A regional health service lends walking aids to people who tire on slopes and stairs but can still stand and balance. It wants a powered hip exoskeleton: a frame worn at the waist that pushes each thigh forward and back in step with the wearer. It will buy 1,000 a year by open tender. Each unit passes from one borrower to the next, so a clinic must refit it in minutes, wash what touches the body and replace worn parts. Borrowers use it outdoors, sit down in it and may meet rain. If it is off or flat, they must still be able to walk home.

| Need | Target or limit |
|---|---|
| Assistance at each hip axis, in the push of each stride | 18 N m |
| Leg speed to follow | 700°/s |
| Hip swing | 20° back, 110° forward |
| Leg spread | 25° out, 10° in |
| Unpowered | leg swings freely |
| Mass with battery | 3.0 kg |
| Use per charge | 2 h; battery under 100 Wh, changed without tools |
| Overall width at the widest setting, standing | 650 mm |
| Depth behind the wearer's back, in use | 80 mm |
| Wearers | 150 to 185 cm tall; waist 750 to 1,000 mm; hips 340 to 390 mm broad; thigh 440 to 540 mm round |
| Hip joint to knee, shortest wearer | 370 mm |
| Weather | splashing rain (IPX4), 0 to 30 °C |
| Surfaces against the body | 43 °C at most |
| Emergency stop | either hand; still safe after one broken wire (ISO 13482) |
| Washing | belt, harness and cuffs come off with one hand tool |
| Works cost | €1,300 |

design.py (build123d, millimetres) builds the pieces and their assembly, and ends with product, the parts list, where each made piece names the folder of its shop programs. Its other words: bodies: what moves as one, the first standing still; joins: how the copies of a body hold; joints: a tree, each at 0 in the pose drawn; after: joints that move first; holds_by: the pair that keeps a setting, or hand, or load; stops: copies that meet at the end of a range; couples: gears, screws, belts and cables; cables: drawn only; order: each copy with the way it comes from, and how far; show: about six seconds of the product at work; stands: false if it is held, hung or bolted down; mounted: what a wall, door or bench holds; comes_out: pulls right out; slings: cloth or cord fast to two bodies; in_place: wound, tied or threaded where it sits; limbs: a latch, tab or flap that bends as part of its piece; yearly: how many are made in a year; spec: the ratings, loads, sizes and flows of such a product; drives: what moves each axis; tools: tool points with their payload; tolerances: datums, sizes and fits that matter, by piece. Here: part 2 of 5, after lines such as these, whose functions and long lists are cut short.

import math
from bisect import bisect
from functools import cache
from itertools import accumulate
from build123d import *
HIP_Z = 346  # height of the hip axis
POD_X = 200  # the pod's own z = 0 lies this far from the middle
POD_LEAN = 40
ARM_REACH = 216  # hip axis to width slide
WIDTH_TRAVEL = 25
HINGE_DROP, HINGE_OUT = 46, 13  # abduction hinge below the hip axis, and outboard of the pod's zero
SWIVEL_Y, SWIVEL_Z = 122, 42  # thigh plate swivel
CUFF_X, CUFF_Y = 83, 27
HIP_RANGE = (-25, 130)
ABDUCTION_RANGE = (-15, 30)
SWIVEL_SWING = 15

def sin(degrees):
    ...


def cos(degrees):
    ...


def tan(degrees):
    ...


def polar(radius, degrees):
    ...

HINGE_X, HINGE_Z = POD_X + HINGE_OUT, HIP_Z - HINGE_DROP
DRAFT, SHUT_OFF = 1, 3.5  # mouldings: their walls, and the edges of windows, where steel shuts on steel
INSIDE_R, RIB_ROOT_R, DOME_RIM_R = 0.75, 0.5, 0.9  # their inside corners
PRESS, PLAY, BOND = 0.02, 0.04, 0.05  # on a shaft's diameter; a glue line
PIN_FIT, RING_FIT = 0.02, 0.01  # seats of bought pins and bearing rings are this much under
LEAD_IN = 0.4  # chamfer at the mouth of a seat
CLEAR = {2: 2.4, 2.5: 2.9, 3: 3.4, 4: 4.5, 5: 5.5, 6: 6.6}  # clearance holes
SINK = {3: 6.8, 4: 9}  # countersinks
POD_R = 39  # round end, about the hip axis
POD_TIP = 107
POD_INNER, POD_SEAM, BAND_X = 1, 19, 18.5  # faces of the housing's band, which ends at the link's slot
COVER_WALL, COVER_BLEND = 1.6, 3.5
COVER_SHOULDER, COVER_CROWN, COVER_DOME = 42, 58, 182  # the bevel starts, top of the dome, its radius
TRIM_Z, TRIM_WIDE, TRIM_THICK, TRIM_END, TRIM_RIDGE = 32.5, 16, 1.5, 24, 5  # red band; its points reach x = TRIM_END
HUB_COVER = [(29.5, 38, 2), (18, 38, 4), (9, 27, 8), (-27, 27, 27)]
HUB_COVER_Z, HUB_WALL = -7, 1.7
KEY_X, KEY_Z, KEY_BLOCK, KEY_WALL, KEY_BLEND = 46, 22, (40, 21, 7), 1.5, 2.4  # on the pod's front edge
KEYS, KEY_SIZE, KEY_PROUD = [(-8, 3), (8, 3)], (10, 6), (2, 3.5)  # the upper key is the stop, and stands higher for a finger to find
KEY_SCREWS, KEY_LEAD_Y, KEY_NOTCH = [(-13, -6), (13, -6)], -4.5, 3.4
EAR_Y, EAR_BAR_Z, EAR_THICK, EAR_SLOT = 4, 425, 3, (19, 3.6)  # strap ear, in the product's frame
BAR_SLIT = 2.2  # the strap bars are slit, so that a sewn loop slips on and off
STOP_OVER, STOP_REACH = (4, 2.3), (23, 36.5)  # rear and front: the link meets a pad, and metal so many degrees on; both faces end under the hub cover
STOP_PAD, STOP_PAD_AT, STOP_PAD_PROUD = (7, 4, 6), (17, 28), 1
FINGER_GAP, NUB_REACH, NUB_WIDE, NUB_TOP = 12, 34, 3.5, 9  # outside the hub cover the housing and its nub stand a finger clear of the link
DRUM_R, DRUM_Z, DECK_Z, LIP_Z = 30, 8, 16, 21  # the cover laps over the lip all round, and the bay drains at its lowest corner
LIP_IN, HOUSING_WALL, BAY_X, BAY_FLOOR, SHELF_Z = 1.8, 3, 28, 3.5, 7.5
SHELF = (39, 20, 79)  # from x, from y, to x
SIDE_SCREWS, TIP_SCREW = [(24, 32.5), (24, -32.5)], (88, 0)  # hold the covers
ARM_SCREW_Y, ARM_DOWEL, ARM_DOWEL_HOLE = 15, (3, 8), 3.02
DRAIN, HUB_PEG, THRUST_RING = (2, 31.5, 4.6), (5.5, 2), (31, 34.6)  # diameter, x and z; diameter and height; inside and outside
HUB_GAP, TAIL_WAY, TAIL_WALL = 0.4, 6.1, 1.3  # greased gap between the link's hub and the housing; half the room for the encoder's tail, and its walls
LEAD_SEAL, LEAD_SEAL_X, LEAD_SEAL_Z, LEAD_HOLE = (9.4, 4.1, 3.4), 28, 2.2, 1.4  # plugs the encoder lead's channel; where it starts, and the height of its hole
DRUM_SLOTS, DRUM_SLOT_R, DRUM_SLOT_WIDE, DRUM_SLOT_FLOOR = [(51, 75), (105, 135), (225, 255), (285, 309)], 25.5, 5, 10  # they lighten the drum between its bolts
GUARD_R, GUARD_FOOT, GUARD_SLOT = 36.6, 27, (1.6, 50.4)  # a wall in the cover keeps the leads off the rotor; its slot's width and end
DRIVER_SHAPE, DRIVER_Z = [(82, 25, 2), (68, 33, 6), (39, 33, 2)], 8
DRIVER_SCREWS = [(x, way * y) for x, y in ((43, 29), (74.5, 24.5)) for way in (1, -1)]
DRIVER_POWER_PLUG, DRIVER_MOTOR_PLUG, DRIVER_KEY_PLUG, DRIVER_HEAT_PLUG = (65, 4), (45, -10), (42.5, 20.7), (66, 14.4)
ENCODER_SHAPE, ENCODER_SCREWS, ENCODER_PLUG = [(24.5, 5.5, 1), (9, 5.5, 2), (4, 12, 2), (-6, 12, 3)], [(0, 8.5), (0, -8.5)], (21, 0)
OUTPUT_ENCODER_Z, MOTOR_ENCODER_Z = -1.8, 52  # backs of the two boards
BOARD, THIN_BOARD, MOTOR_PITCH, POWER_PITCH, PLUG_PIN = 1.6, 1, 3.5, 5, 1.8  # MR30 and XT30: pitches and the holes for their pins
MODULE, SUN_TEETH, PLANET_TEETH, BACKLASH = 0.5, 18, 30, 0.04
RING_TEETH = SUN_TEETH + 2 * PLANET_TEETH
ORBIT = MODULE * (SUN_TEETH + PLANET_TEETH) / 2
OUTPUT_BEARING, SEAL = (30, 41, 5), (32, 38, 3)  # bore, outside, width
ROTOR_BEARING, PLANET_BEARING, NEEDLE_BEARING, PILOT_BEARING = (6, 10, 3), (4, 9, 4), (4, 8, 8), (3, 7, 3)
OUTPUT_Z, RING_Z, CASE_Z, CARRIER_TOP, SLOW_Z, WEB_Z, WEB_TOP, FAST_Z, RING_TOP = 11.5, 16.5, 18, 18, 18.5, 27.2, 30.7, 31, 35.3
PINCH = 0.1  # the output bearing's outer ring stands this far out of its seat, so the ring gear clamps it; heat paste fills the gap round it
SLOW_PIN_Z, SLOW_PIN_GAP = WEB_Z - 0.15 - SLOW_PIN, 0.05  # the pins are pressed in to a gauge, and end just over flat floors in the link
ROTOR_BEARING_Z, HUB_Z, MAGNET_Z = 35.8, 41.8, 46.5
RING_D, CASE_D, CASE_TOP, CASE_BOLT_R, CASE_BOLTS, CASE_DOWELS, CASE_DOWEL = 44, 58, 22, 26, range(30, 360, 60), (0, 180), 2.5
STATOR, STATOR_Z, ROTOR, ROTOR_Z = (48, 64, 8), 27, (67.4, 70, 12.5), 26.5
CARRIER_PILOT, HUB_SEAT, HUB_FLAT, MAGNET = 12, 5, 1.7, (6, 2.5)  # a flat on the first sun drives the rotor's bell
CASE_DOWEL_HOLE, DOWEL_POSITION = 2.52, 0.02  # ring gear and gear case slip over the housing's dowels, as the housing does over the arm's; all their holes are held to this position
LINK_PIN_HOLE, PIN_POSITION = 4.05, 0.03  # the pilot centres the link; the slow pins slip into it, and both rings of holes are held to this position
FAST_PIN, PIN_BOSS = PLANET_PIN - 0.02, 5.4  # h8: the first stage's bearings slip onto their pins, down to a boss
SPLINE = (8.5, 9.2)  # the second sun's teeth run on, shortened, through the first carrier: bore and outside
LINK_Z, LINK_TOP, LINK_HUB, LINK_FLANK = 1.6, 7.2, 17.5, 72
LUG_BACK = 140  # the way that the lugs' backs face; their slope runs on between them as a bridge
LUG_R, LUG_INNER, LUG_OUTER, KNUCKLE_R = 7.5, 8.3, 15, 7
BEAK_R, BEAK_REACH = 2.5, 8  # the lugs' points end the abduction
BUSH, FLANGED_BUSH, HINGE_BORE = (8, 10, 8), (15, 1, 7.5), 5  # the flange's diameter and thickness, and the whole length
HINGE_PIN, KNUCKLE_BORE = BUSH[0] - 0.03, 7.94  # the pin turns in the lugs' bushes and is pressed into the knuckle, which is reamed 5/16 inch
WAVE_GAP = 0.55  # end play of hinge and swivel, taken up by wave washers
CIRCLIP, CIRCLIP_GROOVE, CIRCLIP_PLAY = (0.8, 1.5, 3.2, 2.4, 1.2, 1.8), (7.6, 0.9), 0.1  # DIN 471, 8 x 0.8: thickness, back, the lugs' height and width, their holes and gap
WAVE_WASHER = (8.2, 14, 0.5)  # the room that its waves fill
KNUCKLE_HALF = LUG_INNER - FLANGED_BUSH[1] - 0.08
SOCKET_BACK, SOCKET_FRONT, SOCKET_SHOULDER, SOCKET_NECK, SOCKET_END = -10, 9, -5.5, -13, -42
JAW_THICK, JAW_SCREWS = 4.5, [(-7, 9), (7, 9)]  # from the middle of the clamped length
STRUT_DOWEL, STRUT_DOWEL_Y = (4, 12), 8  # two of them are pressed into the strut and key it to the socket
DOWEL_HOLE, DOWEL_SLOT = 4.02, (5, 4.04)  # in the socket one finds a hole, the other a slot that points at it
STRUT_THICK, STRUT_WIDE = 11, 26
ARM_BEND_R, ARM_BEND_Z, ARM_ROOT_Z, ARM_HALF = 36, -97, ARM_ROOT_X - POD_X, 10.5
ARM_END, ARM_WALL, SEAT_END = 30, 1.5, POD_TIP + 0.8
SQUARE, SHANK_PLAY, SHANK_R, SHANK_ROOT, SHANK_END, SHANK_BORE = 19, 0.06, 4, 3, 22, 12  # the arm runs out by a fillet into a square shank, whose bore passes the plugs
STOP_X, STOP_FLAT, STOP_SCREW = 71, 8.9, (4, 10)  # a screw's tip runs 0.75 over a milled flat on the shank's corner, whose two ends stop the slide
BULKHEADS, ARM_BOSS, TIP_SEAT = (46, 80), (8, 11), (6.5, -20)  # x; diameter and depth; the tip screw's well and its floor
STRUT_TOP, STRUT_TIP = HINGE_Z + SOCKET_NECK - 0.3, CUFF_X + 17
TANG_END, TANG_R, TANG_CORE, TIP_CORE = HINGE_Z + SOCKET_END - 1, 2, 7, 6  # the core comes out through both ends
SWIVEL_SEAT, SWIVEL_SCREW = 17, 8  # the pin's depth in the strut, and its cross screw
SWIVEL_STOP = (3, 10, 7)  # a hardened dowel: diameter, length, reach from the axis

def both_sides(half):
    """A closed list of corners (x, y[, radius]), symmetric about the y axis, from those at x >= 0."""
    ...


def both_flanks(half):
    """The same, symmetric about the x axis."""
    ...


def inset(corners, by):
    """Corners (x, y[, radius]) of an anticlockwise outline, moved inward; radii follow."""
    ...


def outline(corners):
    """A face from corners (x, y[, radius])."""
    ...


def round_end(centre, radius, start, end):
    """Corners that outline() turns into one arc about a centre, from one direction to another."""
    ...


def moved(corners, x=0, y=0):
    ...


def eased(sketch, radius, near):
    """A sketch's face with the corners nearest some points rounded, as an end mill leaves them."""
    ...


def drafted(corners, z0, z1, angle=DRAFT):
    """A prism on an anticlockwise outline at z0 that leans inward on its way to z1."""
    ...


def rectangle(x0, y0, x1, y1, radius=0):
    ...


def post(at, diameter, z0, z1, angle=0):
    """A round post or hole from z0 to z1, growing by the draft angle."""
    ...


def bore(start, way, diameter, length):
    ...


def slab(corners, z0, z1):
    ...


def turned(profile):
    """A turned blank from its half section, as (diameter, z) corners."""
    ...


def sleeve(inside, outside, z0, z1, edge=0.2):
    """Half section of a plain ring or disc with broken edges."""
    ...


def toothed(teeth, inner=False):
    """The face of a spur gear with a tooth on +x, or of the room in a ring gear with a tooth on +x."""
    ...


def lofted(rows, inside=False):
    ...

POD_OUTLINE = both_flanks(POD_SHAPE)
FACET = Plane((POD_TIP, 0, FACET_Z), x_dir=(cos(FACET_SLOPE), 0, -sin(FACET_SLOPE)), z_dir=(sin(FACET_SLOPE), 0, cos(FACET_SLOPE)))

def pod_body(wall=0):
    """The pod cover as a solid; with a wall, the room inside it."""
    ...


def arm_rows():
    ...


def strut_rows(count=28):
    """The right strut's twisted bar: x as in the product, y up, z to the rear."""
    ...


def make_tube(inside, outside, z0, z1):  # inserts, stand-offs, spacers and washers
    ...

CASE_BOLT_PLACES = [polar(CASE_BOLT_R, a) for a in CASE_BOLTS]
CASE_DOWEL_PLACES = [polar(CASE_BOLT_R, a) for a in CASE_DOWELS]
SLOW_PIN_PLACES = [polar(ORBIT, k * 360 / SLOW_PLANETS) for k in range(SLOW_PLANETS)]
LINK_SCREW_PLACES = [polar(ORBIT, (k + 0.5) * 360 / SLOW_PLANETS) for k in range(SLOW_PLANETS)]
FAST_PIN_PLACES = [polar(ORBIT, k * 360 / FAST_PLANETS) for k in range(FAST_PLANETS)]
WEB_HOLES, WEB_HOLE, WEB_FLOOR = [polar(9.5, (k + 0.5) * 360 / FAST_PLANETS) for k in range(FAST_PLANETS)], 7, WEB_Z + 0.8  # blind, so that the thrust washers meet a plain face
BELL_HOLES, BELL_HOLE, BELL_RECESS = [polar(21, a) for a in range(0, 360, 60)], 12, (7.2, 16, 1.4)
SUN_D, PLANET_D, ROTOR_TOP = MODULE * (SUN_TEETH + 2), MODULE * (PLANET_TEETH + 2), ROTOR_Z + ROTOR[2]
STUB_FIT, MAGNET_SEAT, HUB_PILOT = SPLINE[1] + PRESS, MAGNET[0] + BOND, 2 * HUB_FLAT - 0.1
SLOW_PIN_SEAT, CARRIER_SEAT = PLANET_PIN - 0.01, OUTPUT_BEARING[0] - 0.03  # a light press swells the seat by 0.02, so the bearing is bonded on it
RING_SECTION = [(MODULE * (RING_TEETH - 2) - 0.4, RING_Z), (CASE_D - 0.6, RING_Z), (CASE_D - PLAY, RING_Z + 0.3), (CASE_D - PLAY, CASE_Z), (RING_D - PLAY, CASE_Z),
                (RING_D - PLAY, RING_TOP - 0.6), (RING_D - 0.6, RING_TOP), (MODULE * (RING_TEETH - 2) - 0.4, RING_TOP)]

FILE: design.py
CASE_SECTION = [(RING_D + 1.2, CASE_Z), (CASE_D - 0.8, CASE_Z), (CASE_D - PLAY, CASE_Z + 0.4), (CASE_D - PLAY, CASE_TOP - 0.3), (CASE_D - 0.6, CASE_TOP), (STATOR[0] + 1.2, CASE_TOP),
                (STATOR[0] + 1.2, STATOR_Z), (STATOR[0] - BOND, STATOR_Z), (STATOR[0] - BOND, RING_TOP + 1), (STATOR[0] - 1.8, RING_TOP + 1.9), (ROTOR_BEARING[1] + 4, RING_TOP + 1.9),
                (ROTOR_BEARING[1] + 4, HUB_Z + 0.4), (ROTOR_BEARING[1] + 3.2, HUB_Z + 0.8), (ROTOR_BEARING[1] - 1, HUB_Z + 0.8), (ROTOR_BEARING[1] - 1, HUB_Z), (ROTOR_BEARING[1] - RING_FIT, HUB_Z),
                (ROTOR_BEARING[1] - RING_FIT, RING_TOP + 0.6), (ROTOR_BEARING[1] + 0.6, RING_TOP + 0.3), (RING_D, RING_TOP + 0.3), (RING_D, CASE_Z + 0.6)]
BELL_SECTION = [(HUB_SEAT + 0.6, HUB_Z), (30, HUB_Z), (ROTOR[0] - 2.6, ROTOR_TOP + 0.3), (ROTOR[0] - 2.6, ROTOR_TOP - 2), (ROTOR[0] - 0.6, ROTOR_TOP - 2),
                (ROTOR[0] - BOND, ROTOR_TOP - 1.7), (ROTOR[0] - BOND, ROTOR_TOP), (ROTOR[1], ROTOR_TOP), (ROTOR[1], ROTOR_TOP + 0.7), (ROTOR[1] - 1.2, ROTOR_TOP + 1.3), (11, HUB_Z + 3.2),
                (11, MAGNET_Z + 1.7), (10.4, MAGNET_Z + 2), (MAGNET_SEAT, MAGNET_Z + 2), (MAGNET_SEAT, MAGNET_Z), (HUB_PILOT, MAGNET_Z), (HUB_PILOT, HUB_Z + (HUB_SEAT + 0.6 - HUB_PILOT) / 2)]
FAST_SUN_SECTION = [(0, FAST_Z), *sleeve(0, SUN_D, FAST_Z, RING_TOP)[:4], (7.2, RING_TOP), (7.2, ROTOR_BEARING_Z), (ROTOR_BEARING[0], ROTOR_BEARING_Z), (ROTOR_BEARING[0], HUB_Z - 0.5),
                    (ROTOR_BEARING[0] - 0.4, HUB_Z - 0.2), (HUB_SEAT + PRESS, HUB_Z - 0.2), (HUB_SEAT + PRESS, MAGNET_Z - 0.6), (HUB_SEAT - 0.4, MAGNET_Z - 0.2), (0, MAGNET_Z - 0.2)]
SLOW_SUN_SECTION = [(0, CARRIER_TOP - PILOT_BEARING[2]), (PILOT_BEARING[0] - 0.5, CARRIER_TOP - PILOT_BEARING[2]), (PILOT_BEARING[0], CARRIER_TOP - PILOT_BEARING[2] + 0.3), (PILOT_BEARING[0], CARRIER_TOP),
                    (4.2, CARRIER_TOP), (4.2, SLOW_Z), *sleeve(0, SUN_D, SLOW_Z, WEB_Z)[:2], (SUN_D, WEB_Z), (STUB_FIT, WEB_Z), (STUB_FIT, WEB_TOP - 0.4), (SPLINE[1] - 0.4, WEB_TOP), (0, WEB_TOP)]
FAST_PLANET_SECTION = sleeve(PLANET_BEARING[1] - RING_FIT, PLANET_D, 0, PLANET_BEARING[2])
SLOW_PLANET_SECTION = sleeve(NEEDLE_BEARING[1] - 2 * RING_FIT, PLANET_D, 0, NEEDLE_BEARING[2])
WEB_SECTION = [*sleeve(0, 2 * ORBIT + 8, WEB_Z, FAST_Z)[:2], (2 * ORBIT + 8, FAST_Z), (SPLINE[0], FAST_Z), *sleeve(SPLINE[0], 0, WEB_Z, FAST_Z)[-2:]]
CARRIER_SECTION = [(6, OUTPUT_Z - 2), (CARRIER_PILOT - 0.8, OUTPUT_Z - 2), (CARRIER_PILOT - PLAY, OUTPUT_Z - 1.6), (CARRIER_PILOT - PLAY, OUTPUT_Z), (OUTPUT_BEARING[0] - 0.8, OUTPUT_Z),
                   (CARRIER_SEAT, OUTPUT_Z + 0.4), (CARRIER_SEAT, RING_Z), (OUTPUT_BEARING[0] + 3, RING_Z), (OUTPUT_BEARING[0] + 3, CARRIER_TOP - 0.3), (OUTPUT_BEARING[0] + 2.4, CARRIER_TOP),
                   (PILOT_BEARING[1] + 0.6, CARRIER_TOP), (PILOT_BEARING[1] - RING_FIT, CARRIER_TOP - 0.3), (PILOT_BEARING[1] - RING_FIT, CARRIER_TOP - PILOT_BEARING[2]), (6, CARRIER_TOP - PILOT_BEARING[2])]


def gear(section, teeth, z0, z1):
    """A turned blank with teeth cut between two heights."""
    with BuildPart() as part:
        add(turned(section))
        with BuildSketch(Plane.XY.offset(z0)):
            Circle(MODULE * teeth)
            add(toothed(teeth), mode=Mode.SUBTRACT)
        extrude(amount=z1 - z0, mode=Mode.SUBTRACT)
    return part.part


def make_fast_sun():
    """First sun, cut on the rotor's shaft."""
    with BuildPart() as sun:
        add(gear(FAST_SUN_SECTION, SUN_TEETH, FAST_Z, RING_TOP))
        add(slab(rectangle(HUB_FLAT - PRESS, -HUB_SEAT, HUB_SEAT, HUB_SEAT), HUB_Z, MAGNET_Z), mode=Mode.SUBTRACT)
    return sun.part


def make_slow_sun():
    return gear(SLOW_SUN_SECTION, SUN_TEETH, SLOW_Z, WEB_TOP)


def make_fast_planet():
    return gear(FAST_PLANET_SECTION, PLANET_TEETH, 0, PLANET_BEARING[2])


def make_slow_planet():
    return gear(SLOW_PLANET_SECTION, PLANET_TEETH, 0, NEEDLE_BEARING[2])


def make_ring_gear():
    """One ring for both stages; it sits on the housing's dowels, and the six bolts draw it onto the output bearing's outer ring."""
    with BuildPart() as ring:
        add(turned(RING_SECTION))
        with BuildSketch(Plane.XY.offset(RING_Z)):
            add(toothed(RING_TEETH, inner=True))
            with Locations(*CASE_BOLT_PLACES):
                Circle(CLEAR[2.5] / 2)
            with Locations(*CASE_DOWEL_PLACES):
                Circle(CASE_DOWEL_HOLE / 2)
        extrude(amount=RING_TOP - RING_Z, mode=Mode.SUBTRACT)
    return ring.part


def make_gear_case():
    """Holds the ring gear inside, the stator outside and the rotor's bearings on top."""
    with BuildPart() as case:
        add(turned(CASE_SECTION))
        with BuildSketch(Plane.XY.offset(CASE_Z)):
            with Locations(*CASE_BOLT_PLACES):
                Circle(2.5 / 2)
            with Locations(*CASE_DOWEL_PLACES):
                Circle(CASE_DOWEL_HOLE / 2)
        extrude(amount=CASE_TOP - CASE_Z, mode=Mode.SUBTRACT)
    return case.part


def hub_hole():
    with BuildSketch() as hole:
        Circle(HUB_SEAT / 2)
        split(bisect_by=Plane.YZ.offset(HUB_FLAT), keep=Keep.BOTTOM)
    return hole.face()


def make_rotor_bell():
    with BuildPart() as bell:
        add(turned(BELL_SECTION))
        extrude(hub_hole(), MAGNET_Z, dir=(0, 0, 1), mode=Mode.SUBTRACT)
        add(make_tube(*BELL_RECESS[:2], HUB_Z, HUB_Z + BELL_RECESS[2]), mode=Mode.SUBTRACT)  # clears the gear case's lip
        with Locations(*BELL_HOLES):
            Hole(BELL_HOLE / 2, MAGNET_Z)
    return bell.part


def spline():
    """The hole for the second sun: its teeth carry the torque, and their tips are pressed."""
    with BuildSketch() as hole:
        add(Rot(Z=180 / SUN_TEETH) * toothed(SUN_TEETH, inner=True))
        Circle(SPLINE[1] / 2, mode=Mode.INTERSECT)
    return hole.face()


def make_fast_carrier():
    with BuildPart() as carrier:
        add(turned(WEB_SECTION))
        with BuildSketch(Plane.XY.offset(WEB_TOP)):
            Circle(2 * ORBIT)
            with Locations(*FAST_PIN_PLACES):
                Circle(PIN_BOSS / 2, mode=Mode.SUBTRACT)
        extrude(amount=FAST_Z - WEB_TOP, mode=Mode.SUBTRACT)
        extrude(spline(), WEB_TOP, dir=(0, 0, 1), mode=Mode.SUBTRACT)
        with Locations(*FAST_PIN_PLACES):
            Hole((FAST_PIN - PIN_FIT) / 2, FAST_Z)
        add([post(at, WEB_HOLE, WEB_FLOOR, FAST_Z) for at in WEB_HOLES], mode=Mode.SUBTRACT)
    return carrier.part


def make_output_carrier():
    """Its four planet pins run on into the link, as dowels."""
    with BuildPart() as carrier:
        add(turned(CARRIER_SECTION))
        with Locations(*SLOW_PIN_PLACES):
            Hole(SLOW_PIN_SEAT / 2, CARRIER_TOP)
        with Locations(*LINK_SCREW_PLACES):
            Hole(4 / 2, CARRIER_TOP)
    return carrier.part


# ================================================================ hip pod
ARM_SCREWS, ARM_DOWELS = [(x, way * ARM_SCREW_Y) for x in BULKHEADS for way in (1, -1)], [(x, 0) for x in BULKHEADS]
EAR_FRAME = Rot(Z=-POD_LEAN) * Pos(EAR_BAR_Z - HIP_Z, -EAR_Y)  # on the right pod's strap bar: x up, y to the rear
CASE_BOLT_SEAT, MILL_R, MOAT_R, MOAT_WIDE, MOAT_FROM = CASE_TOP - 10, 3.2, 33, 5, 68
BAY_TIP, BAY_SIDE = inset(POD_OUTLINE, HOUSING_WALL)[:2]
BAY_END = [(BAY_X, BAY_SIDE[1], MILL_R), (BAY_X, 14, 4), (DRUM_R + 1, 7, 10)]
BAY = [BAY_TIP, BAY_SIDE, *BAY_END]  # for the driver
SHELF_END = BAY_TIP[1] + (BAY_TIP[0] - SHELF[2]) * (BAY_SIDE[1] - BAY_TIP[1]) / (BAY_TIP[0] - BAY_SIDE[0])
SHELF_POCKET, SHELF_ROOF = rectangle(47, SHELF[1] + 2, 70.5, 33.5, MILL_R), SHELF_Z - 2
ARM_WINDOW, SENSOR_CHANNEL, SENSOR_ROOF = rectangle(88, 5, 101, 14, 2.2), rectangle(BAND_X - 5, -4.5, 38.5, 4.5, 2.2), BAY_FLOOR + 1
FLOOR_WINDOW, BAND_POCKET, BAND_ROOF = rectangle(52, -17, 74, 17, 6), rectangle(20.6, 17, 26.4, 27.6, 2.6), 14.5  # they lighten it
EAR_WINDOW = rectangle(-EAR_THICK / 2 - EAR_SLOT[1], -EAR_SLOT[0] / 2, -EAR_THICK / 2, EAR_SLOT[0] / 2, 1.6)
EAR_SLIT = rectangle(-EAR_THICK, -BAR_SLIT / 2, EAR_THICK + 1, BAR_SLIT / 2)
BEARING_SEAT, CASE_FLOOR = OUTPUT_BEARING[1] - RING_FIT, RING_Z - PINCH
BOLT_WELL, CASE_DOWEL_SEAT, CASE_DOWEL_DEEP, TIP_BOSS = 5, CASE_DOWEL - PIN_FIT, 4, 7
WELL = [BAY_TIP, (SHELF[2], SHELF_END, MILL_R), (SHELF[2], SHELF[1], 2), (*SHELF[:2], 2), (SHELF[0], BAY_SIDE[1], MILL_R), *BAY_END]  # between the two shelves that cool it


def key_frame(hand):
    return Plane((KEY_X, -hand * POD_R, KEY_Z), x_dir=(hand, 0, 0), z_dir=(0, -hand, 0)).location


def stop_angle(way):
    return 180 - POD_LEAN + HIP_RANGE[way > 0] + way * STOP_OVER[way > 0]


def stop_frame(way):
    """On the link's flank as it lies against the right pod's rear (-1) or front (1) stop: x along the link."""
    return Rot(Z=stop_angle(way)) * Pos(Y=way * LUG_OUTER)


def on_stop(way, corners):
    """Corners given along a stop's face and into it."""
    return [(*tuple((stop_frame(way) * Pos(along, way * into)).position)[:2], *r) for along, into, *r in corners]


STOP_ROOT = ((LINK_HUB + HUB_GAP - LUG_OUTER * sin(LINK_FLANK)) / cos(LINK_FLANK), 0, 4)
HORNS = [(BAND_X + 4, -POD_R), (BAND_X + 0.5, -POD_R), *on_stop(1, [(STOP_REACH[1], 0), STOP_ROOT]),  # from the front stop, close round the link's hub, to the rear stop and the nub
         *round_end((0, 0), LINK_HUB + HUB_GAP, stop_angle(1) + LINK_FLANK - 360, stop_angle(-1) - LINK_FLANK),
         *on_stop(-1, [STOP_ROOT, (STOP_REACH[0], 0, 0.8), (STOP_REACH[0] + 1.5, FINGER_GAP, MILL_R), (NUB_REACH, FINGER_GAP + 1, 1), (NUB_REACH, FINGER_GAP + 1 + NUB_WIDE, 1.5)]),
         (BAND_X + 3, POD_R), (BAND_X + 4, POD_R)]
STOP_SEATS = [on_stop(way, rectangle(at - STOP_PAD[0] / 2, -3, at + STOP_PAD[0] / 2, STOP_PAD[1] - STOP_PAD_PROUD, 1.2)) for way, at in zip((-1, 1), STOP_PAD_AT)]
KEY_WAY = rectangle(KEY_X - KEY_NOTCH / 2, -POD_R - 3, KEY_X + KEY_NOTCH / 2, HOUSING_WALL + 3 - POD_R)
KEY_WAY_FLOOR = KEY_Z + KEY_LEAD_Y - KEY_NOTCH / 2


def make_right_housing():
    slot = EAR_SLOT[0]
    with BuildSketch() as band:
        add(outline(POD_OUTLINE))
        split(bisect_by=Plane.YZ.offset(BAND_X))
        add(outline(HORNS) & outline(POD_OUTLINE))
    with BuildSketch() as nubbed:
        add([band.sketch, outline(HORNS)])
    with BuildSketch() as eared:
        add(nubbed.sketch)
        add(EAR_FRAME * outline([(-26, 4), (-9, -slot / 2 - 4, 6), (EAR_THICK / 2, -slot / 2 - 4, 4), (EAR_THICK / 2, 30), (-10, 30)]))
    with BuildSketch() as drum:
        add(band.sketch)
        Circle(DRUM_R)
    with BuildSketch() as deck:  # its rim is the lip inside the cover
        add(outline(inset(POD_OUTLINE, LIP_IN)))
    with BuildPart() as housing:
        for face, z0, z1 in ((band.face(), POD_INNER, POD_SEAM), (nubbed.face(), POD_INNER, NUB_TOP),
                             (eased(eared.sketch, MILL_R, [(41, -POD_R), (73, -POD_R + 2)]), POD_INNER, POD_INNER + EAR_THICK),
                             (eased(drum.sketch, MILL_R, [(8.8, 28.6), (16, -25.4)]), DRUM_Z, DECK_Z), (deck.face(), DECK_Z, LIP_Z)):
            extrude(Pos(Z=z0) * face, z1 - z0, dir=(0, 0, 1))
        for corners, floor in ((BAY, SHELF_Z), (WELL, BAY_FLOOR)):
            with BuildSketch(Plane.XY.offset(floor)):
                add(outline(both_flanks(corners)))
                with Locations(TIP_SCREW):
                    Circle(TIP_BOSS / 2, mode=Mode.SUBTRACT)
            extrude(amount=LIP_Z, mode=Mode.SUBTRACT)
        with BuildSketch(Plane.XY.offset(CASE_Z)):  # lightens the deck round the gear case
            SlotArc(Edge.make_circle(MOAT_R, start_angle=MOAT_FROM, end_angle=360 - MOAT_FROM), MOAT_WIDE)
        extrude(amount=LIP_Z, mode=Mode.SUBTRACT)
        add(turned([(0, DRUM_Z), (SEAL[1], DRUM_Z), (SEAL[1], OUTPUT_Z - LEAD_IN), (SEAL[1] + 2 * LEAD_IN, OUTPUT_Z), (BEARING_SEAT, OUTPUT_Z), (BEARING_SEAT, CASE_FLOOR - LEAD_IN), (BEARING_SEAT + 2 * LEAD_IN, CASE_FLOOR),
                    (CASE_D, CASE_FLOOR), (CASE_D, LIP_Z - LEAD_IN), (CASE_D + 2 * LEAD_IN, LIP_Z), (0, LIP_Z)]), mode=Mode.SUBTRACT)
        with BuildSketch(Plane.XY.offset(DRUM_SLOT_FLOOR)):
            for start, end in DRUM_SLOTS:
                SlotArc(Edge.make_circle(DRUM_SLOT_R, start_angle=start, end_angle=end), DRUM_SLOT_WIDE)
        extrude(amount=CASE_FLOOR - DRUM_SLOT_FLOOR, mode=Mode.SUBTRACT)
        with BuildSketch(Plane.XY.offset(POD_INNER)):  # cable ways and the strap's slot
            add(outline(ARM_WINDOW))
            mirror(about=Plane.XZ)
            add([outline(FLOOR_WINDOW), EAR_FRAME * outline(EAR_WINDOW), EAR_FRAME * outline(EAR_SLIT)])
        extrude(amount=EAR_THICK, mode=Mode.SUBTRACT)
        add([slab(SENSOR_CHANNEL, POD_INNER, SENSOR_ROOF), slab(KEY_WAY, KEY_WAY_FLOOR, LIP_Z), *(slab(seat, POD_INNER, POD_INNER + STOP_PAD[2]) for seat in STOP_SEATS)], mode=Mode.SUBTRACT)
        for pocket, roof in ((SHELF_POCKET, SHELF_ROOF), (BAND_POCKET, BAND_ROOF)):
            with BuildSketch(Plane.XY.offset(POD_INNER)):
                add(outline(pocket))
                mirror(about=Plane.XZ)
            extrude(amount=roof - POD_INNER, mode=Mode.SUBTRACT)
        add([*(post(at, BOLT_WELL, POD_INNER, CASE_BOLT_SEAT) for at in CASE_BOLT_PLACES),
             *(post(at, HUB_PEG[0], POD_INNER, POD_INNER + HUB_PEG[1] + 0.5) for at in SIDE_SCREWS)], mode=Mode.SUBTRACT)
        for places, size in ((CASE_BOLT_PLACES, CLEAR[2.5]), ([*SIDE_SCREWS, TIP_SCREW], CLEAR[3]), (ARM_SCREWS, CLEAR[4]), (ARM_DOWELS, ARM_DOWEL_HOLE), (DRIVER_SCREWS, 2.5)):
            with Locations(*places):
                Hole(size / 2, LIP_Z)
        add([post(at, CASE_DOWEL_SEAT, RING_Z - CASE_DOWEL_DEEP, RING_Z) for at in CASE_DOWEL_PLACES], mode=Mode.SUBTRACT)
        add([*(key_frame(1) * post(at, 2, 0, -HOUSING_WALL - 2) for at in KEY_SCREWS), bore((DRAIN[1], POD_R, DRAIN[2]), (0, -1, 0), DRAIN[0], HOUSING_WALL + 2)], mode=Mode.SUBTRACT)
    return housing.part


def make_left_housing():
    return mirror(make_right_housing(), about=Plane.XZ)


STOP_PAD_SHAPE = rectangle(-STOP_PAD[0] / 2, -STOP_PAD[1] / 2, STOP_PAD[0] / 2, STOP_PAD[1] / 2, 1.2)


def make_stop_pad():
    """Rubber, in a pocket: the link squeezes it by a quarter before it meets the housing."""
    return board(STOP_PAD_SHAPE, STOP_PAD[2])


def shell(solid, hollow):
    """A moulding: its outer form less what the core forms."""
    with BuildPart() as part:
        add(solid)
        add(hollow, mode=Mode.SUBTRACT)
    return part.part


def rotor_guard():
    """A wall between the side screws' bosses. The motor encoder's lead is held in the end of its slot."""
    lean, (slot, end) = (COVER_CROWN - GUARD_FOOT) * tan(0.6 * DRAFT), GUARD_SLOT
    with BuildPart() as guard:
        add(turned([(2 * GUARD_R, GUARD_FOOT), (2 * GUARD_R + 1.6, GUARD_FOOT), (2 * (GUARD_R + lean) + 1.6, COVER_CROWN), (2 * (GUARD_R - lean), COVER_CROWN)]))
        split(bisect_by=Plane.YZ.offset(SIDE_SCREWS[0][0] - 0.5))
        add(drafted(rectangle(GUARD_R - 3, -slot / 2, GUARD_R + 3, slot / 2), end, GUARD_FOOT, -DRAFT), mode=Mode.SUBTRACT)
    return guard.part


def pod_cover_hollow():
    with BuildPart() as hollow:
        add(pod_body(COVER_WALL))
        roof = [edge for kind in (GeomType.SPHERE, FACET) for edge in hollow.faces().filter_by(kind)[0].edges()]
        fillet([edge for edge in roof if roof.count(edge) == 1], DOME_RIM_R)  # all round dome and facet
        add(rotor_guard(), mode=Mode.SUBTRACT)
        fillet(hollow.edges(Select.NEW), RIB_ROOT_R)
        for x, y in SIDE_SCREWS:  # bosses for inserts, tied to the wall
            add([post((x, y), 7, LIP_Z, COVER_CROWN, DRAFT / 2), drafted(rectangle(x - 1.6, y - 5.5, x + 1.6, y + 5.5)[::1], COVER_CROWN, LIP_Z + 0.5, DRAFT / 2) & slab(rectangle(0, min(y, 2 * y), 50, max(y, 2 * y)), 0, 70)], mode=Mode.SUBTRACT)
        add(post(TIP_SCREW, 7, LIP_Z, COVER_SHOULDER, DRAFT / 2), mode=Mode.SUBTRACT)
        add([post(at, 6, MOTOR_ENCODER_Z, COVER_CROWN, DRAFT) for at in ENCODER_SCREWS], mode=Mode.SUBTRACT)
        add([post(at, 4, LIP_Z - 1, LIP_Z + 5.5) for at in (*SIDE_SCREWS, TIP_SCREW)])
        add([post(at, 3.2, COVER_CROWN - 8, LIP_Z, DRAFT / 2) & pod_body(COVER_WALL + 0.2) for at in (*SIDE_SCREWS, TIP_SCREW)])
        add([post(at, 3, MOTOR_ENCODER_Z - 1, MOTOR_ENCODER_Z + 4) for at in ENCODER_SCREWS])
    return hollow.part


def make_pod_cover():
    return shell(pod_body(), pod_cover_hollow())

def cover_wall(out):
    """The pod cover's drafted wall, grown outward."""
    return drafted(inset(POD_OUTLINE, -out), POD_SEAM, COVER_SHOULDER + 4)


def trim_side(wide, end):
    """A pointed band as it is seen from the pod's front."""
    side = outline([(x, TRIM_Z + z) for x, z in both_flanks([(end, 0), (end - 0.58 * wide, wide / 2), (-2 * POD_R, wide / 2)])])
    return Solid.extrude(Plane.XZ.offset(-2 * POD_R) * side, (0, -4 * POD_R, 0))


def trim_form():
    """The red band before its inside is taken away: a ridge on a wider strip, both ending in points and parted at the ridge."""
    with BuildPart() as trim:
        for thick, wide, end in ((TRIM_THICK, TRIM_WIDE, TRIM_END), (TRIM_THICK + 0.8, TRIM_RIDGE, TRIM_END - 6)):
            rings = [Pos(Z=TRIM_Z + z) * outline(inset(POD_OUTLINE, (TRIM_Z - POD_SEAM + abs(z)) * tan(DRAFT) - thick)).outer_wire() for z in (-wide / 2, 0, wide / 2)]
            add(Solid.make_loft(rings, ruled=True) & trim_side(wide, end))
    return trim.part


def make_pod_trim():
    return shell(trim_form(), cover_wall(BOND))


def thrust_ring():
    """Walls the output encoder in: a ring under the link's hub, with a greased gap, and two walls along the board's tail that lie on the housing. If the wearer's hip presses on the cover, the ring slides on the link."""
    (inside, outside), top, foot = THRUST_RING, LINK_Z - 0.2, HUB_COVER_Z + 1
    lean = 2 * (top - foot) * tan(0.6 * DRAFT)
    with BuildPart() as walls:
        add(turned([(inside - lean, foot), (outside + lean, foot), (outside, top), (inside, top)]))
        add(drafted(rectangle(inside / 2 - 0.5, -TAIL_WAY - TAIL_WALL, HUB_COVER[0][0] - 1, TAIL_WAY + TAIL_WALL), POD_INNER, foot, -0.6 * DRAFT))
        add(drafted(rectangle(0, -TAIL_WAY, outside, TAIL_WAY), top, foot, 0.6 * DRAFT), mode=Mode.SUBTRACT)
    return walls.part


def hub_cover_form():
    with BuildPart() as form:
        add(drafted(both_flanks(HUB_COVER), POD_INNER, HUB_COVER_Z, 2 * DRAFT))
        fillet(form.faces().sort_by(Axis.Z)[0].edges(), 1.5)
        add([post(at, 6, HUB_COVER_Z + 3, HUB_COVER_Z - 1, DRAFT) for at in SIDE_SCREWS], mode=Mode.SUBTRACT)
        add([thrust_ring(), *(post(at, HUB_PEG[0] - 0.12, POD_INNER + HUB_PEG[1], POD_INNER - 1, DRAFT / 2) for at in SIDE_SCREWS)])
    return form.part


def hub_cover_hollow():
    floor = HUB_COVER_Z + HUB_WALL
    with BuildPart() as hollow:
        add(drafted(inset(both_flanks(HUB_COVER), HUB_WALL - tan(2 * DRAFT)), POD_INNER + 1, floor, 2 * DRAFT))
        add(thrust_ring(), mode=Mode.SUBTRACT)
        fillet(hollow.edges().group_by(Axis.Z)[0], INSIDE_R)
        add([post(at, 8.4, POD_INNER, floor - 1, DRAFT) for at in SIDE_SCREWS], mode=Mode.SUBTRACT)
        add([drafted(rectangle(x, min(y, 1.2 * y), x + 6, max(y, 1.2 * y)), floor - 1, POD_INNER) for x, y in SIDE_SCREWS], mode=Mode.SUBTRACT)
        add([*(post(at, 6, OUTPUT_ENCODER_Z, floor - 1, DRAFT) for at in ENCODER_SCREWS), *(post(at, 8, POD_INNER - 0.5, POD_INNER + HUB_PEG[1]) & hub_cover_form() for at in SIDE_SCREWS)], mode=Mode.SUBTRACT)
        add([post(at, CLEAR[3], HUB_COVER_Z + 2, POD_INNER + HUB_PEG[1] + 1, DRAFT / 2) for at in SIDE_SCREWS])
        add([post(at, 3, OUTPUT_ENCODER_Z + 1, OUTPUT_ENCODER_Z - 3.8) for at in ENCODER_SCREWS])
    return hollow.part


def make_hub_cover():
    """Closes the pod toward the wearer and carries the output encoder; two hollow pegs centre it on the hip's axis."""
    return shell(hub_cover_form(), hub_cover_hollow())


def lead_seal_form():
    wide, high, long = LEAD_SEAL
    return drafted(rectangle(-wide / 2, SENSOR_ROOF + 0.2 - high - LEAD_SEAL_Z, wide / 2, SENSOR_ROOF + 0.2 - LEAD_SEAL_Z, 0.3), 0, long)


def lead_seal_hollow():
    return post((0, 0), LEAD_HOLE, LEAD_SEAL[2], 0, DRAFT)


def make_lead_seal():
    """Silicone, squeezed into the channel by the rims of hub cover and arm. The slit by which it goes round the lead is shut."""
    return shell(lead_seal_form(), lead_seal_hollow())


# the key block's frame: z off the pod's front wall; gasket, board and keypad lie under it
KEY_OUTLINE = rectangle(-KEY_BLOCK[0] / 2, -KEY_BLOCK[1] / 2, KEY_BLOCK[0] / 2, KEY_BLOCK[1] / 2, 4)
KEY_GASKET, KEY_GASKET_HOLE, KEY_ROOF, KEY_SEAT = 1, 3, KEY_BLOCK[2] - KEY_WALL, KEY_BLOCK[2] - 2
KEYPAD_Z, SWITCH_HIGH, PLUNGER_GAP = KEY_GASKET + THIN_BOARD, 2.5, 0.15
GASKET_FREE, KEYPAD_FOOT = 1.5, KEYPAD_Z - 0.45  # the foam is squeezed by a third, the keypad's rim by an eighth
KEY_LEDGES = [rectangle(17, 1, 19, 5), rectangle(-19, 1, -17, 5), rectangle(7.6, -9.6, 9.2, -7.6), rectangle(-9.2, -9.6, -7.6, -7.6)]  # the foam presses the board against these


def key_shape(at, grown=0):
    return moved(rectangle(-KEY_SIZE[0] / 2 - grown, -KEY_SIZE[1] / 2 - grown, KEY_SIZE[0] / 2 + grown, KEY_SIZE[1] / 2 + grown, KEY_SIZE[1] / 2 + grown - 0.1), *at)


def key_block_form():
    with BuildPart() as form:
        add(drafted(KEY_OUTLINE, 0, KEY_BLOCK[2], 2 * DRAFT))
        fillet(form.faces().sort_by(Axis.Z)[-1].edges(), KEY_BLEND)
        add([post(at, 4.2, KEY_SEAT, KEY_BLOCK[2] + 1, DRAFT) for at in KEY_SCREWS], mode=Mode.SUBTRACT)
    return form.part


def key_block_hollow():
    with BuildPart() as hollow:
        add(drafted(inset(KEY_OUTLINE, KEY_WALL - tan(2 * DRAFT)), -1, KEY_ROOF, 2 * DRAFT))
        add([post(at, 4.4, 0, KEY_ROOF, DRAFT) for at in KEY_SCREWS], mode=Mode.SUBTRACT)
        add([drafted(moved(rectangle(-3.2, -4, 3.2, 3.2, 3), *at), KEY_ROOF + 1, KEY_SEAT - 1.2) for at in KEY_SCREWS], mode=Mode.SUBTRACT)
        add([drafted(moved(rectangle(-1.4, -4, 1.4, 0), *at), KEY_ROOF, 0) for at in KEY_SCREWS], mode=Mode.SUBTRACT)
        add([drafted(ledge, KEY_ROOF, KEYPAD_Z) for ledge in KEY_LEDGES], mode=Mode.SUBTRACT)
        add([post(at, CLEAR[2], KEY_SEAT + 1, -1, DRAFT / 2) for at in KEY_SCREWS])
        add([drafted(key_shape(at, 0.3), KEY_ROOF - 1, KEY_BLOCK[2] + 1) for at in KEYS])
    return hollow.part


def make_key_block():
    return shell(key_block_form(), key_block_hollow())


def key_sheet():
    """Outline of key board and gasket, notched for the block's two bosses."""
    x, y = KEY_BLOCK[0] / 2 - KEY_WALL - 0.3, KEY_BLOCK[1] / 2 - KEY_WALL - 0.3
    notch = KEY_SCREWS[1][0] - 2.7, KEY_SCREWS[1][1] + 2.7
    return both_sides([(notch[0], -y, 1), (*notch, 2), (x, notch[1], 1), (x, y, 2.5)])


def make_key_gasket():
    with BuildPart() as gasket:
        with BuildSketch():
            add(outline(key_sheet()))
            with Locations((0, KEY_LEAD_Y)):
                Circle(KEY_GASKET_HOLE / 2, mode=Mode.SUBTRACT)
        extrude(amount=GASKET_FREE)
    return gasket.part


KEYPAD = rectangle(-16.5, -2.3, 16.5, 8.3, 2.5)


def keypad_form():
    with BuildPart() as form:
        add(drafted(KEYPAD, KEYPAD_FOOT, KEY_ROOF))
        for at, proud in zip(KEYS, KEY_PROUD):
            add(drafted(key_shape(at), KEY_ROOF, KEY_BLOCK[2] + proud, 3 * DRAFT))
            fillet(form.faces().sort_by(Axis.Z)[-1].edges(), 0.6)
    return form.part


def keypad_hollow():
    with BuildPart() as hollow:
        add(drafted(inset(KEYPAD, 1.1), KEYPAD_FOOT - 1, KEY_ROOF - 0.7))
        add([post(at, 2.4, KEYPAD_Z + SWITCH_HIGH + PLUNGER_GAP, KEY_ROOF, 3 * DRAFT) for at in KEYS], mode=Mode.SUBTRACT)
    return hollow.part


def make_keypad():
    """Translucent silicone: two keys on a thin web, each with a plunger on its switch and a lamp beneath."""
    return shell(keypad_form(), keypad_hollow())


def board(corners, thickness, *holes):
    """Holes: pairs of a diameter and its places."""
    with BuildPart() as part:
        with BuildSketch():
            add(outline(corners))
            for size, places in holes:
                with Locations(*places):
                    Circle(size / 2, mode=Mode.SUBTRACT)
        extrude(amount=thickness)
    return part.part


def make_key_board():
    """Right and left differ only in where their parts sit."""
    return board(key_sheet(), THIN_BOARD)


def make_encoder_board():
    return board(both_flanks(ENCODER_SHAPE), THIN_BOARD, (2.1, ENCODER_SCREWS))


def plug_pins(at, pitch, count, turn=90):
    """Holes for an upright plug, its row turned from x."""
    return [tuple(Vector(at) + Vector(polar((k - (count - 1) / 2) * pitch, turn)))[:2] for k in range(count)]


def make_driver_board():
    return board(both_flanks(DRIVER_SHAPE), BOARD, (2.7, DRIVER_SCREWS), (PLUG_PIN, [*plug_pins(DRIVER_POWER_PLUG, POWER_PITCH, 2), *plug_pins(DRIVER_MOTOR_PLUG, MOTOR_PITCH, 3)]))


THERMAL_PAD = [(DRIVER_SHAPE[2][0] + 0.3, SHELF[1] + 0.3, 2), (SHELF[2] - 0.3, SHELF[1] + 0.3, 2), (SHELF[2] - 0.3, 28, 2), (68, 33, 6), (DRIVER_SHAPE[2][0] + 0.3, 33, 2)]
THERMAL_HOLES, THERMAL_HOLE = [at for at in DRIVER_SCREWS if at[1] > 0], 3


def make_thermal_pad():
    return board(THERMAL_PAD, DRIVER_Z - SHELF_Z, (THERMAL_HOLE, THERMAL_HOLES))


# ================================================================ arm: x and y are the pod's x and z
SHANK, SHANK_Z, SHANK_LEAD = SQUARE - SHANK_PLAY, SHANK_END - POD_X, 0.8
STOP_ENDS, STOP_TURNS = (STOP_X - STOP_SCREW[0] / 2 - WIDTH_TRAVEL - POD_X, STOP_X + STOP_SCREW[0] / 2 - POD_X), (135, -135)  # one flat serves the right side, one the left


def shank_relief():
    """What is milled away round the shank, up to the fillet by which it runs out into the arm."""
    with BuildPart() as relief:
        with BuildSketch(Plane.XZ.offset(-ARM_ROOT_Z)), Locations((ARM_REACH, 0)):
            Rectangle(2 * SQUARE, 2 * SQUARE)
            RectangleRounded(SHANK, SHANK, SHANK_R, mode=Mode.SUBTRACT)
        extrude(amount=ARM_ROOT_Z - SHANK_Z)
        fillet(relief.faces().sort_by(Axis.Y)[-1].inner_wires()[0].edges(), SHANK_ROOT)
    return relief.part


def arm_form(stock=0):
    """The arm before it is cored, cut back where the housing lies on it; with stock on seat and shank, as it is cast."""
    with BuildPart() as form:
        add(lofted(arm_rows()))
        split(bisect_by=Plane.YZ.offset(ARM_END))
        add(slab(rectangle(0, POD_INNER + stock, SEAT_END, 60), -45, 45), mode=Mode.SUBTRACT)
        with BuildSketch(Plane.XZ.offset(-SHANK_Z)), Locations((ARM_REACH, 0)):
            RectangleRounded(SHANK + 2 * stock, SHANK + 2 * stock, SHANK_R + stock)
        extrude(amount=SHANK_Z - ARM_ROOT_Z + (SHANK_ROOT / 2 if stock else SHANK_ROOT))
        if not stock:
            add(shank_relief(), mode=Mode.SUBTRACT)
            chamfer(form.faces().sort_by(Axis.Y)[0].edges(), SHANK_LEAD)
            for turn in STOP_TURNS:
                add(Pos(ARM_REACH) * Rot(Y=turn) * slab(rectangle(STOP_FLAT, STOP_ENDS[0], SQUARE, STOP_ENDS[1]), -SQUARE / 2, SQUARE / 2), mode=Mode.SUBTRACT)
    return form.part


def arm_hollow():
    """What the core forms. It reaches out through the shank and through the seat."""
    upright, (boss, deep), (well, floor) = Rot(X=-90), ARM_BOSS, TIP_SEAT
    with BuildPart() as hollow:
        add(lofted(arm_rows(), inside=True))
        split(bisect_by=Plane.XZ.offset(-ARM_ROOT_Z - 1), keep=Keep.BOTTOM)
        split(bisect_by=Plane.YZ.offset(ARM_END + ARM_WALL))
        add(bore((ARM_REACH, SHANK_Z - 12, 0), (0, 1, 0), SHANK_BORE, ARM_ROOT_Z - SHANK_Z + 15))
        add(slab([(POD_TIP - 5, POD_INNER - 2), (SEAT_END + 3, POD_INNER - 2), (SEAT_END + 3, 30), (POD_TIP - 5, 30)], -45, 45), mode=Mode.SUBTRACT)  # a lip under the pod's tip
        add([slab(rectangle(x - ARM_WALL / 2, -30, x + ARM_WALL / 2, POD_INNER + 1), -45, 45) for x in BULKHEADS], mode=Mode.SUBTRACT)
        for places, size, depth in ((ARM_SCREWS, boss, deep), (ARM_DOWELS, 2 * ARM_DOWEL[0], ARM_DOWEL[1] - 1)):
            add([upright * Pos(*at) * turned([(0, POD_INNER - depth - 2), (size / 2, POD_INNER - depth - 2), (size, POD_INNER - depth), (size, POD_INNER + 1), (0, POD_INNER + 1)]) for at in places], mode=Mode.SUBTRACT)
        add(upright * Pos(*TIP_SCREW) * turned([(0, -30), (well + 3, -30), (well + 3, floor + 1.5), (well, floor + 4), (well, POD_INNER + 1), (0, POD_INNER + 1)]), mode=Mode.SUBTRACT)
    return hollow.part


def make_arm():
    """One cored casting, heat-treated to T6, from the shank to the pod's seat; the same on both sides."""
    with BuildPart() as arm:
        add(arm_form())
        add(arm_hollow(), mode=Mode.SUBTRACT)
        for places, size, depth in ((ARM_SCREWS, 4, ARM_BOSS[1] - 1), (ARM_DOWELS, ARM_DOWEL[0] - PIN_FIT, ARM_DOWEL[1] - 2), ([TIP_SCREW], CLEAR[3], 30)):
            with Locations(*(Plane((x, POD_INNER, y), z_dir=(0, 1, 0)) for x, y in places)):
                Hole(size / 2, depth)
        add(bore((TIP_SCREW[0], TIP_SEAT[1], 0), (0, -1, 0), TIP_SEAT[0], 10), mode=Mode.SUBTRACT)
    return arm.part


# ================================================================ leg
BEAK_AT, BEAK_SWING = sum(ABDUCTION_RANGE) / 2, (ABDUCTION_RANGE[1] - ABDUCTION_RANGE[0]) / 2
BEAK_FLANK = math.degrees(math.acos((LUG_R - BEAK_R) / BEAK_REACH))
JAW_Z = (SOCKET_NECK + SOCKET_END) / 2
JAW_SCREW_PLACES = [(way * y, JAW_Z + way * z) for way in (1, -1) for y, z in JAW_SCREWS]
STRUT_DOWEL_PLACES = [(way * STRUT_DOWEL_Y, JAW_Z) for way in (1, -1)]


def link_side():
    """The link seen along the hinge: a solid plate that rises into the pointed lugs, which each stride twists against each other."""
    pin = (HINGE_DROP, HINGE_OUT)
    beak = tuple(c + v for c, v in zip(pin, polar(BEAK_REACH, BEAK_AT)))
    foot, heel = (HINGE_DROP + (LUG_R - (z - HINGE_OUT) * sin(a)) / cos(a) for z, a in ((LINK_Z, -60), (LINK_TOP, LUG_BACK)))
    return [(-LINK_HUB - 1, LINK_Z), (foot, LINK_Z, 6), *round_end(pin, LUG_R, -60, BEAK_AT - BEAK_FLANK), *round_end(beak, BEAK_R, BEAK_AT - BEAK_FLANK, BEAK_AT + BEAK_FLANK),
            *round_end(pin, LUG_R, BEAK_AT + BEAK_FLANK, LUG_BACK), (heel, LINK_TOP, 6.2), (-LINK_HUB - 1, LINK_TOP)]


LINK_PLAN = both_flanks([(60, LUG_OUTER), ((LINK_HUB - LUG_OUTER * sin(LINK_FLANK)) / cos(LINK_FLANK), LUG_OUTER, 12), *round_end((0, 0), LINK_HUB, LINK_FLANK, 180)])
LINK_FORK, LINK_CHANNEL = (rectangle(HINGE_DROP - KNUCKLE_R - 2, -LUG_INNER, 70, LUG_INNER, r) for r in (4.2, 1.6))  # above the plate the fork's corners clear the bushes' flanges
LINK_RECESS, LINK_RECESS_DEEP = 7, 2.4  # a recess under each slow pin lightens the hub
PILOT_FLOOR, PIN_FLOOR, MAGNET_SUNK, LUG_CHAMFER = LINK_Z + 3, SLOW_PIN_Z - SLOW_PIN_GAP, MAGNET[1] - 0.5, 0.8


def make_output_link():
    with BuildPart() as link:
        with BuildSketch(Plane.XZ):
            add(outline(link_side()))
        extrude(amount=LINK_HUB + 1, both=True)
        with BuildSketch():
            add(outline(LINK_PLAN))
            add(outline(LINK_FORK), mode=Mode.SUBTRACT)
        extrude(amount=2 * HINGE_OUT, mode=Mode.INTERSECT)
        add(slab(LINK_CHANNEL, LINK_TOP, 2 * HINGE_OUT), mode=Mode.SUBTRACT)
        add(turned([(0, LINK_TOP), (SEAL[0], LINK_TOP), (SEAL[0], OUTPUT_Z - LEAD_IN), (SEAL[0] - 2 * LEAD_IN, OUTPUT_Z), (0, OUTPUT_Z)]))
        add(turned([(0, PILOT_FLOOR), (CARRIER_PILOT, PILOT_FLOOR), (CARRIER_PILOT, OUTPUT_Z - LEAD_IN), (CARRIER_PILOT + 2 * LEAD_IN, OUTPUT_Z), (0, OUTPUT_Z)]), mode=Mode.SUBTRACT)
        with Locations(Plane.XY.offset(LINK_Z).reverse()):
            with Locations(*LINK_SCREW_PLACES):
                CounterSinkHole(CLEAR[4] / 2, SINK[4] / 2, OUTPUT_Z, 90)
            with Locations(*SLOW_PIN_PLACES):
                Hole(LINK_RECESS / 2, LINK_RECESS_DEEP)
            Hole(MAGNET_SEAT / 2, MAGNET_SUNK)
        add([post(at, LINK_PIN_HOLE, PIN_FLOOR, OUTPUT_Z) for at in SLOW_PIN_PLACES], mode=Mode.SUBTRACT)  # blind, so that the pins can't walk out
        seat = [(BUSH[1] + 2 * LUG_CHAMFER, LUG_INNER), (BUSH[1], LUG_INNER + LUG_CHAMFER), (BUSH[1], LINK_HUB), (0, LINK_HUB)]
        add(Pos(HINGE_DROP, 0, HINGE_OUT) * Rot(X=90) * turned([*seat, *((d, -z) for d, z in seat[::-1])]), mode=Mode.SUBTRACT)
    return link.part


PIN_HEAD, GROOVE_Z = LUG_OUTER + WAVE_GAP, -LUG_OUTER - CIRCLIP_PLAY - CIRCLIP_GROOVE[1]
PIN_END = GROOVE_Z - 1.2
HINGE_PIN_SECTION = [(HINGE_BORE, PIN_END), (BUSH[0] - 0.5, PIN_END), (HINGE_PIN, PIN_END + 0.6), (HINGE_PIN, PIN_HEAD),
                     (WAVE_WASHER[1], PIN_HEAD), (WAVE_WASHER[1], PIN_HEAD + 0.6), (WAVE_WASHER[1] - 0.8, PIN_HEAD + 1), (HINGE_BORE, PIN_HEAD + 1)]


def make_hinge_pin():
    """Its head holds the wave washer; a circlip on its far end keeps it from walking out."""
    with BuildPart() as pin:
        add(turned(HINGE_PIN_SECTION))
        add(make_tube(CIRCLIP_GROOVE[0], 2 * BUSH[0], GROOVE_Z, GROOVE_Z + CIRCLIP_GROOVE[1]), mode=Mode.SUBTRACT)
    return pin.part


def socket_notch():
    """Room for a lug's point, whose flanks meet its sides at both ends of the abduction."""
    normal, floor = BEAK_SWING + BEAK_FLANK, -BEAK_REACH - BEAK_R - 0.3
    across = lambda z: (LUG_R + z * cos(normal)) / sin(normal)
    return both_sides([(across(floor), floor, 2.1), (across(SOCKET_SHOULDER), SOCKET_SHOULDER, 0.8), (20, SOCKET_SHOULDER), (20, 20)])


SOCKET_SIDE = [(SOCKET_BACK, SOCKET_END, 1.5), (-STRUT_THICK / 2, SOCKET_END), (-STRUT_THICK / 2, SOCKET_NECK), (SOCKET_FRONT, SOCKET_NECK), (SOCKET_FRONT, SOCKET_SHOULDER - 1.5, 1.5),
               (KNUCKLE_R, SOCKET_SHOULDER + 1.5, 6.3), *round_end((0, 0), KNUCKLE_R, 0, 160), (SOCKET_BACK, (KNUCKLE_R - SOCKET_BACK * cos(160)) / sin(160), 6)]
SOCKET_FACE = both_sides([(LUG_OUTER, SOCKET_END, 4), (LUG_OUTER, LUG_R)])


def make_hinge_socket():
    """In the hinge's frame: x outboard, y along the pin."""
    with BuildPart() as socket:
        with BuildSketch(Plane.XZ):
            add(outline(SOCKET_SIDE))
        extrude(amount=LUG_OUTER, both=True)
        with BuildSketch(Plane.YZ):
            add(outline(SOCKET_FACE))
            with Locations(*JAW_SCREW_PLACES):
                Circle(3 / 2, mode=Mode.SUBTRACT)
            with Locations(STRUT_DOWEL_PLACES[0]):
                Circle(DOWEL_HOLE / 2, mode=Mode.SUBTRACT)
            with Locations(STRUT_DOWEL_PLACES[1]):
                SlotOverall(*DOWEL_SLOT, mode=Mode.SUBTRACT)
        extrude(amount=20, both=True, mode=Mode.INTERSECT)
        with BuildSketch(Plane.XZ.offset(KNUCKLE_HALF), Plane.XZ.offset(-LUG_OUTER)):
            add(outline(socket_notch()))
        extrude(amount=LUG_OUTER - KNUCKLE_HALF, mode=Mode.SUBTRACT)
        mouth = [(KNUCKLE_BORE, KNUCKLE_HALF - LEAD_IN), (KNUCKLE_BORE + 2 * LEAD_IN, KNUCKLE_HALF), (0, KNUCKLE_HALF)]
        add(Rot(X=90) * turned([*mouth, *((d, -z) for d, z in mouth[::-1])]), mode=Mode.SUBTRACT)
    return socket.part


JAW_HALF, JAW_CHAMFER, JAW_LIP, JAW_WAY = JAW_Z - SOCKET_END - 0.2, 0.8, 4, STRUT_WIDE / 2 + 0.3
JAW_SHAPE = [(-LUG_OUTER, -4, 1), (-4.2, -4, 4), (3.8, 4.6, 3.2), (LUG_OUTER, 4.6, 1), (LUG_OUTER, JAW_HALF, 1.5), (-LUG_OUTER, JAW_HALF, 1.5)]


def make_socket_jaw():
    """Two of these, one turned end for end, meet along an S, reach round the strut's solid edges and clamp it on the socket's bed."""
    with BuildPart() as jaw:
        with BuildSketch(Plane.XY.offset(-JAW_LIP)):
            add(outline(JAW_SHAPE))
        extrude(amount=JAW_LIP + JAW_THICK)
        add(slab(rectangle(-JAW_WAY, -LUG_OUTER, JAW_WAY, 2 * LUG_OUTER), -JAW_LIP, 0), mode=Mode.SUBTRACT)
        chamfer(jaw.faces().sort_by(Axis.Z)[-1].edges(), JAW_CHAMFER)
        with Locations(*JAW_SCREWS):
            Hole(CLEAR[3] / 2, JAW_THICK)
    return jaw.part


# a strut's frame: x as in the product, y up, z to the rear
def strut_form():
    with BuildPart() as form:
        add(lofted(strut_rows()))
        split(bisect_by=Plane.YZ.offset(STRUT_TIP))
        with BuildSketch(Plane.XZ.offset(-TANG_END)), Locations((HINGE_X, 0)):  # the tang, which the socket clamps
            RectangleRounded(STRUT_THICK, STRUT_WIDE, TANG_R)
        extrude(amount=TANG_END - STRUT_TOP)
    return form.part


def strut_hollow():
    """What the core forms. It narrows into the tang, whose edges are solid for screws and dowels, and into the solid tip."""
    narrows = [(TANG_END + 2, TANG_CORE / 2), (TANG_END - 16, STRUT_WIDE / 2), (0, 200)]
    with BuildPart() as hollow:
        add(lofted(strut_rows(), inside=True))
        split(bisect_by=Plane.YZ.offset(STRUT_TIP + SWIVEL_SEAT + 2))
        add(Solid.extrude(Plane.YZ * outline(both_flanks(narrows)), (2 * HINGE_X, 0, 0)), mode=Mode.INTERSECT)
        with BuildSketch(Plane.XZ.offset(6 - TANG_END)), Locations((HINGE_X, 0)):
            RectangleRounded(TANG_CORE - 1, TANG_CORE - 0.4, TANG_R)
        extrude(amount=TANG_END - STRUT_TOP - 18)
        add(bore((STRUT_TIP - 12, SWIVEL_Z, -SWIVEL_Y), (1, 0, 0), TIP_CORE, SWIVEL_SEAT + 15))
    return hollow.part


def strut_holes(hand):
    """Holes drilled in a jig: start, direction, diameter, depth, countersink."""
    across = lambda places, size: [((hand * (HINGE_X - STRUT_THICK / 2), HINGE_Z + z, y), (hand, 0, 0), size, STRUT_THICK, 0) for y, z in places]
    return [*across(JAW_SCREW_PLACES, CLEAR[3]), *across(STRUT_DOWEL_PLACES, STRUT_DOWEL[0] - PIN_FIT), ((hand * STRUT_TIP, SWIVEL_Z, -SWIVEL_Y), (hand, 0, 0), BUSH[0], SWIVEL_SEAT + 0.5, 0),
            ((hand * (STRUT_TIP + SWIVEL_SCREW), SWIVEL_Z, -SWIVEL_Y - SWIVEL_SCREW_SEAT), (0, 0, 1), CLEAR[3], 5, SINK[3])]


def make_right_strut():
    """One cored casting, heat-treated to T6; its wall thickens with the moment toward the tang."""
    with BuildPart() as strut:
        add(strut_form())
        add(strut_hollow(), mode=Mode.SUBTRACT)
        for start, way, size, depth, sink in strut_holes(1):
            with Locations(Plane(start, z_dir=-Vector(way))):
                CounterSinkHole(size / 2, sink / 2, depth, 90) if sink else Hole(size / 2, depth)
    return strut.part


def make_left_strut():
    return mirror(make_right_strut(), about=Plane.YZ)


# the swivel's frame: z along its axis toward the strut, y forward
SWIVEL_SHOULDER, SWIVEL_SCREW_SEAT = STRUT_TIP - CUFF_X, 7.6
SWIVEL_PIN_SECTION = [(0, -SWIVEL_SHOULDER - 4), (9, -SWIVEL_SHOULDER - 4), (14, -SWIVEL_SHOULDER - 1.5), (14, -SWIVEL_SHOULDER), (BUSH[0] - PLAY, -SWIVEL_SHOULDER),
                      (BUSH[0] - PLAY, SWIVEL_SHOULDER + SWIVEL_SEAT - 0.6), (BUSH[0] - 1, SWIVEL_SHOULDER + SWIVEL_SEAT), (0, SWIVEL_SHOULDER + SWIVEL_SEAT)]


def make_swivel_pin():
    with BuildPart() as pin:
        add(turned(SWIVEL_PIN_SECTION))
        add([bore((0, -BUSH[0], z), (0, 1, 0), size, 2 * BUSH[0]) for z, size in ((0, SWIVEL_STOP[0] - PIN_FIT), (SWIVEL_SHOULDER + SWIVEL_SCREW, 3))], mode=Mode.SUBTRACT)
    return pin.part


BARREL_SLOT, BARREL_SLOT_WIDE = SWIVEL_STOP[2] * sin(SWIVEL_SWING) + SWIVEL_STOP[0] / 2 * cos(SWIVEL_SWING) - 0.1, SWIVEL_STOP[0] + 0.5
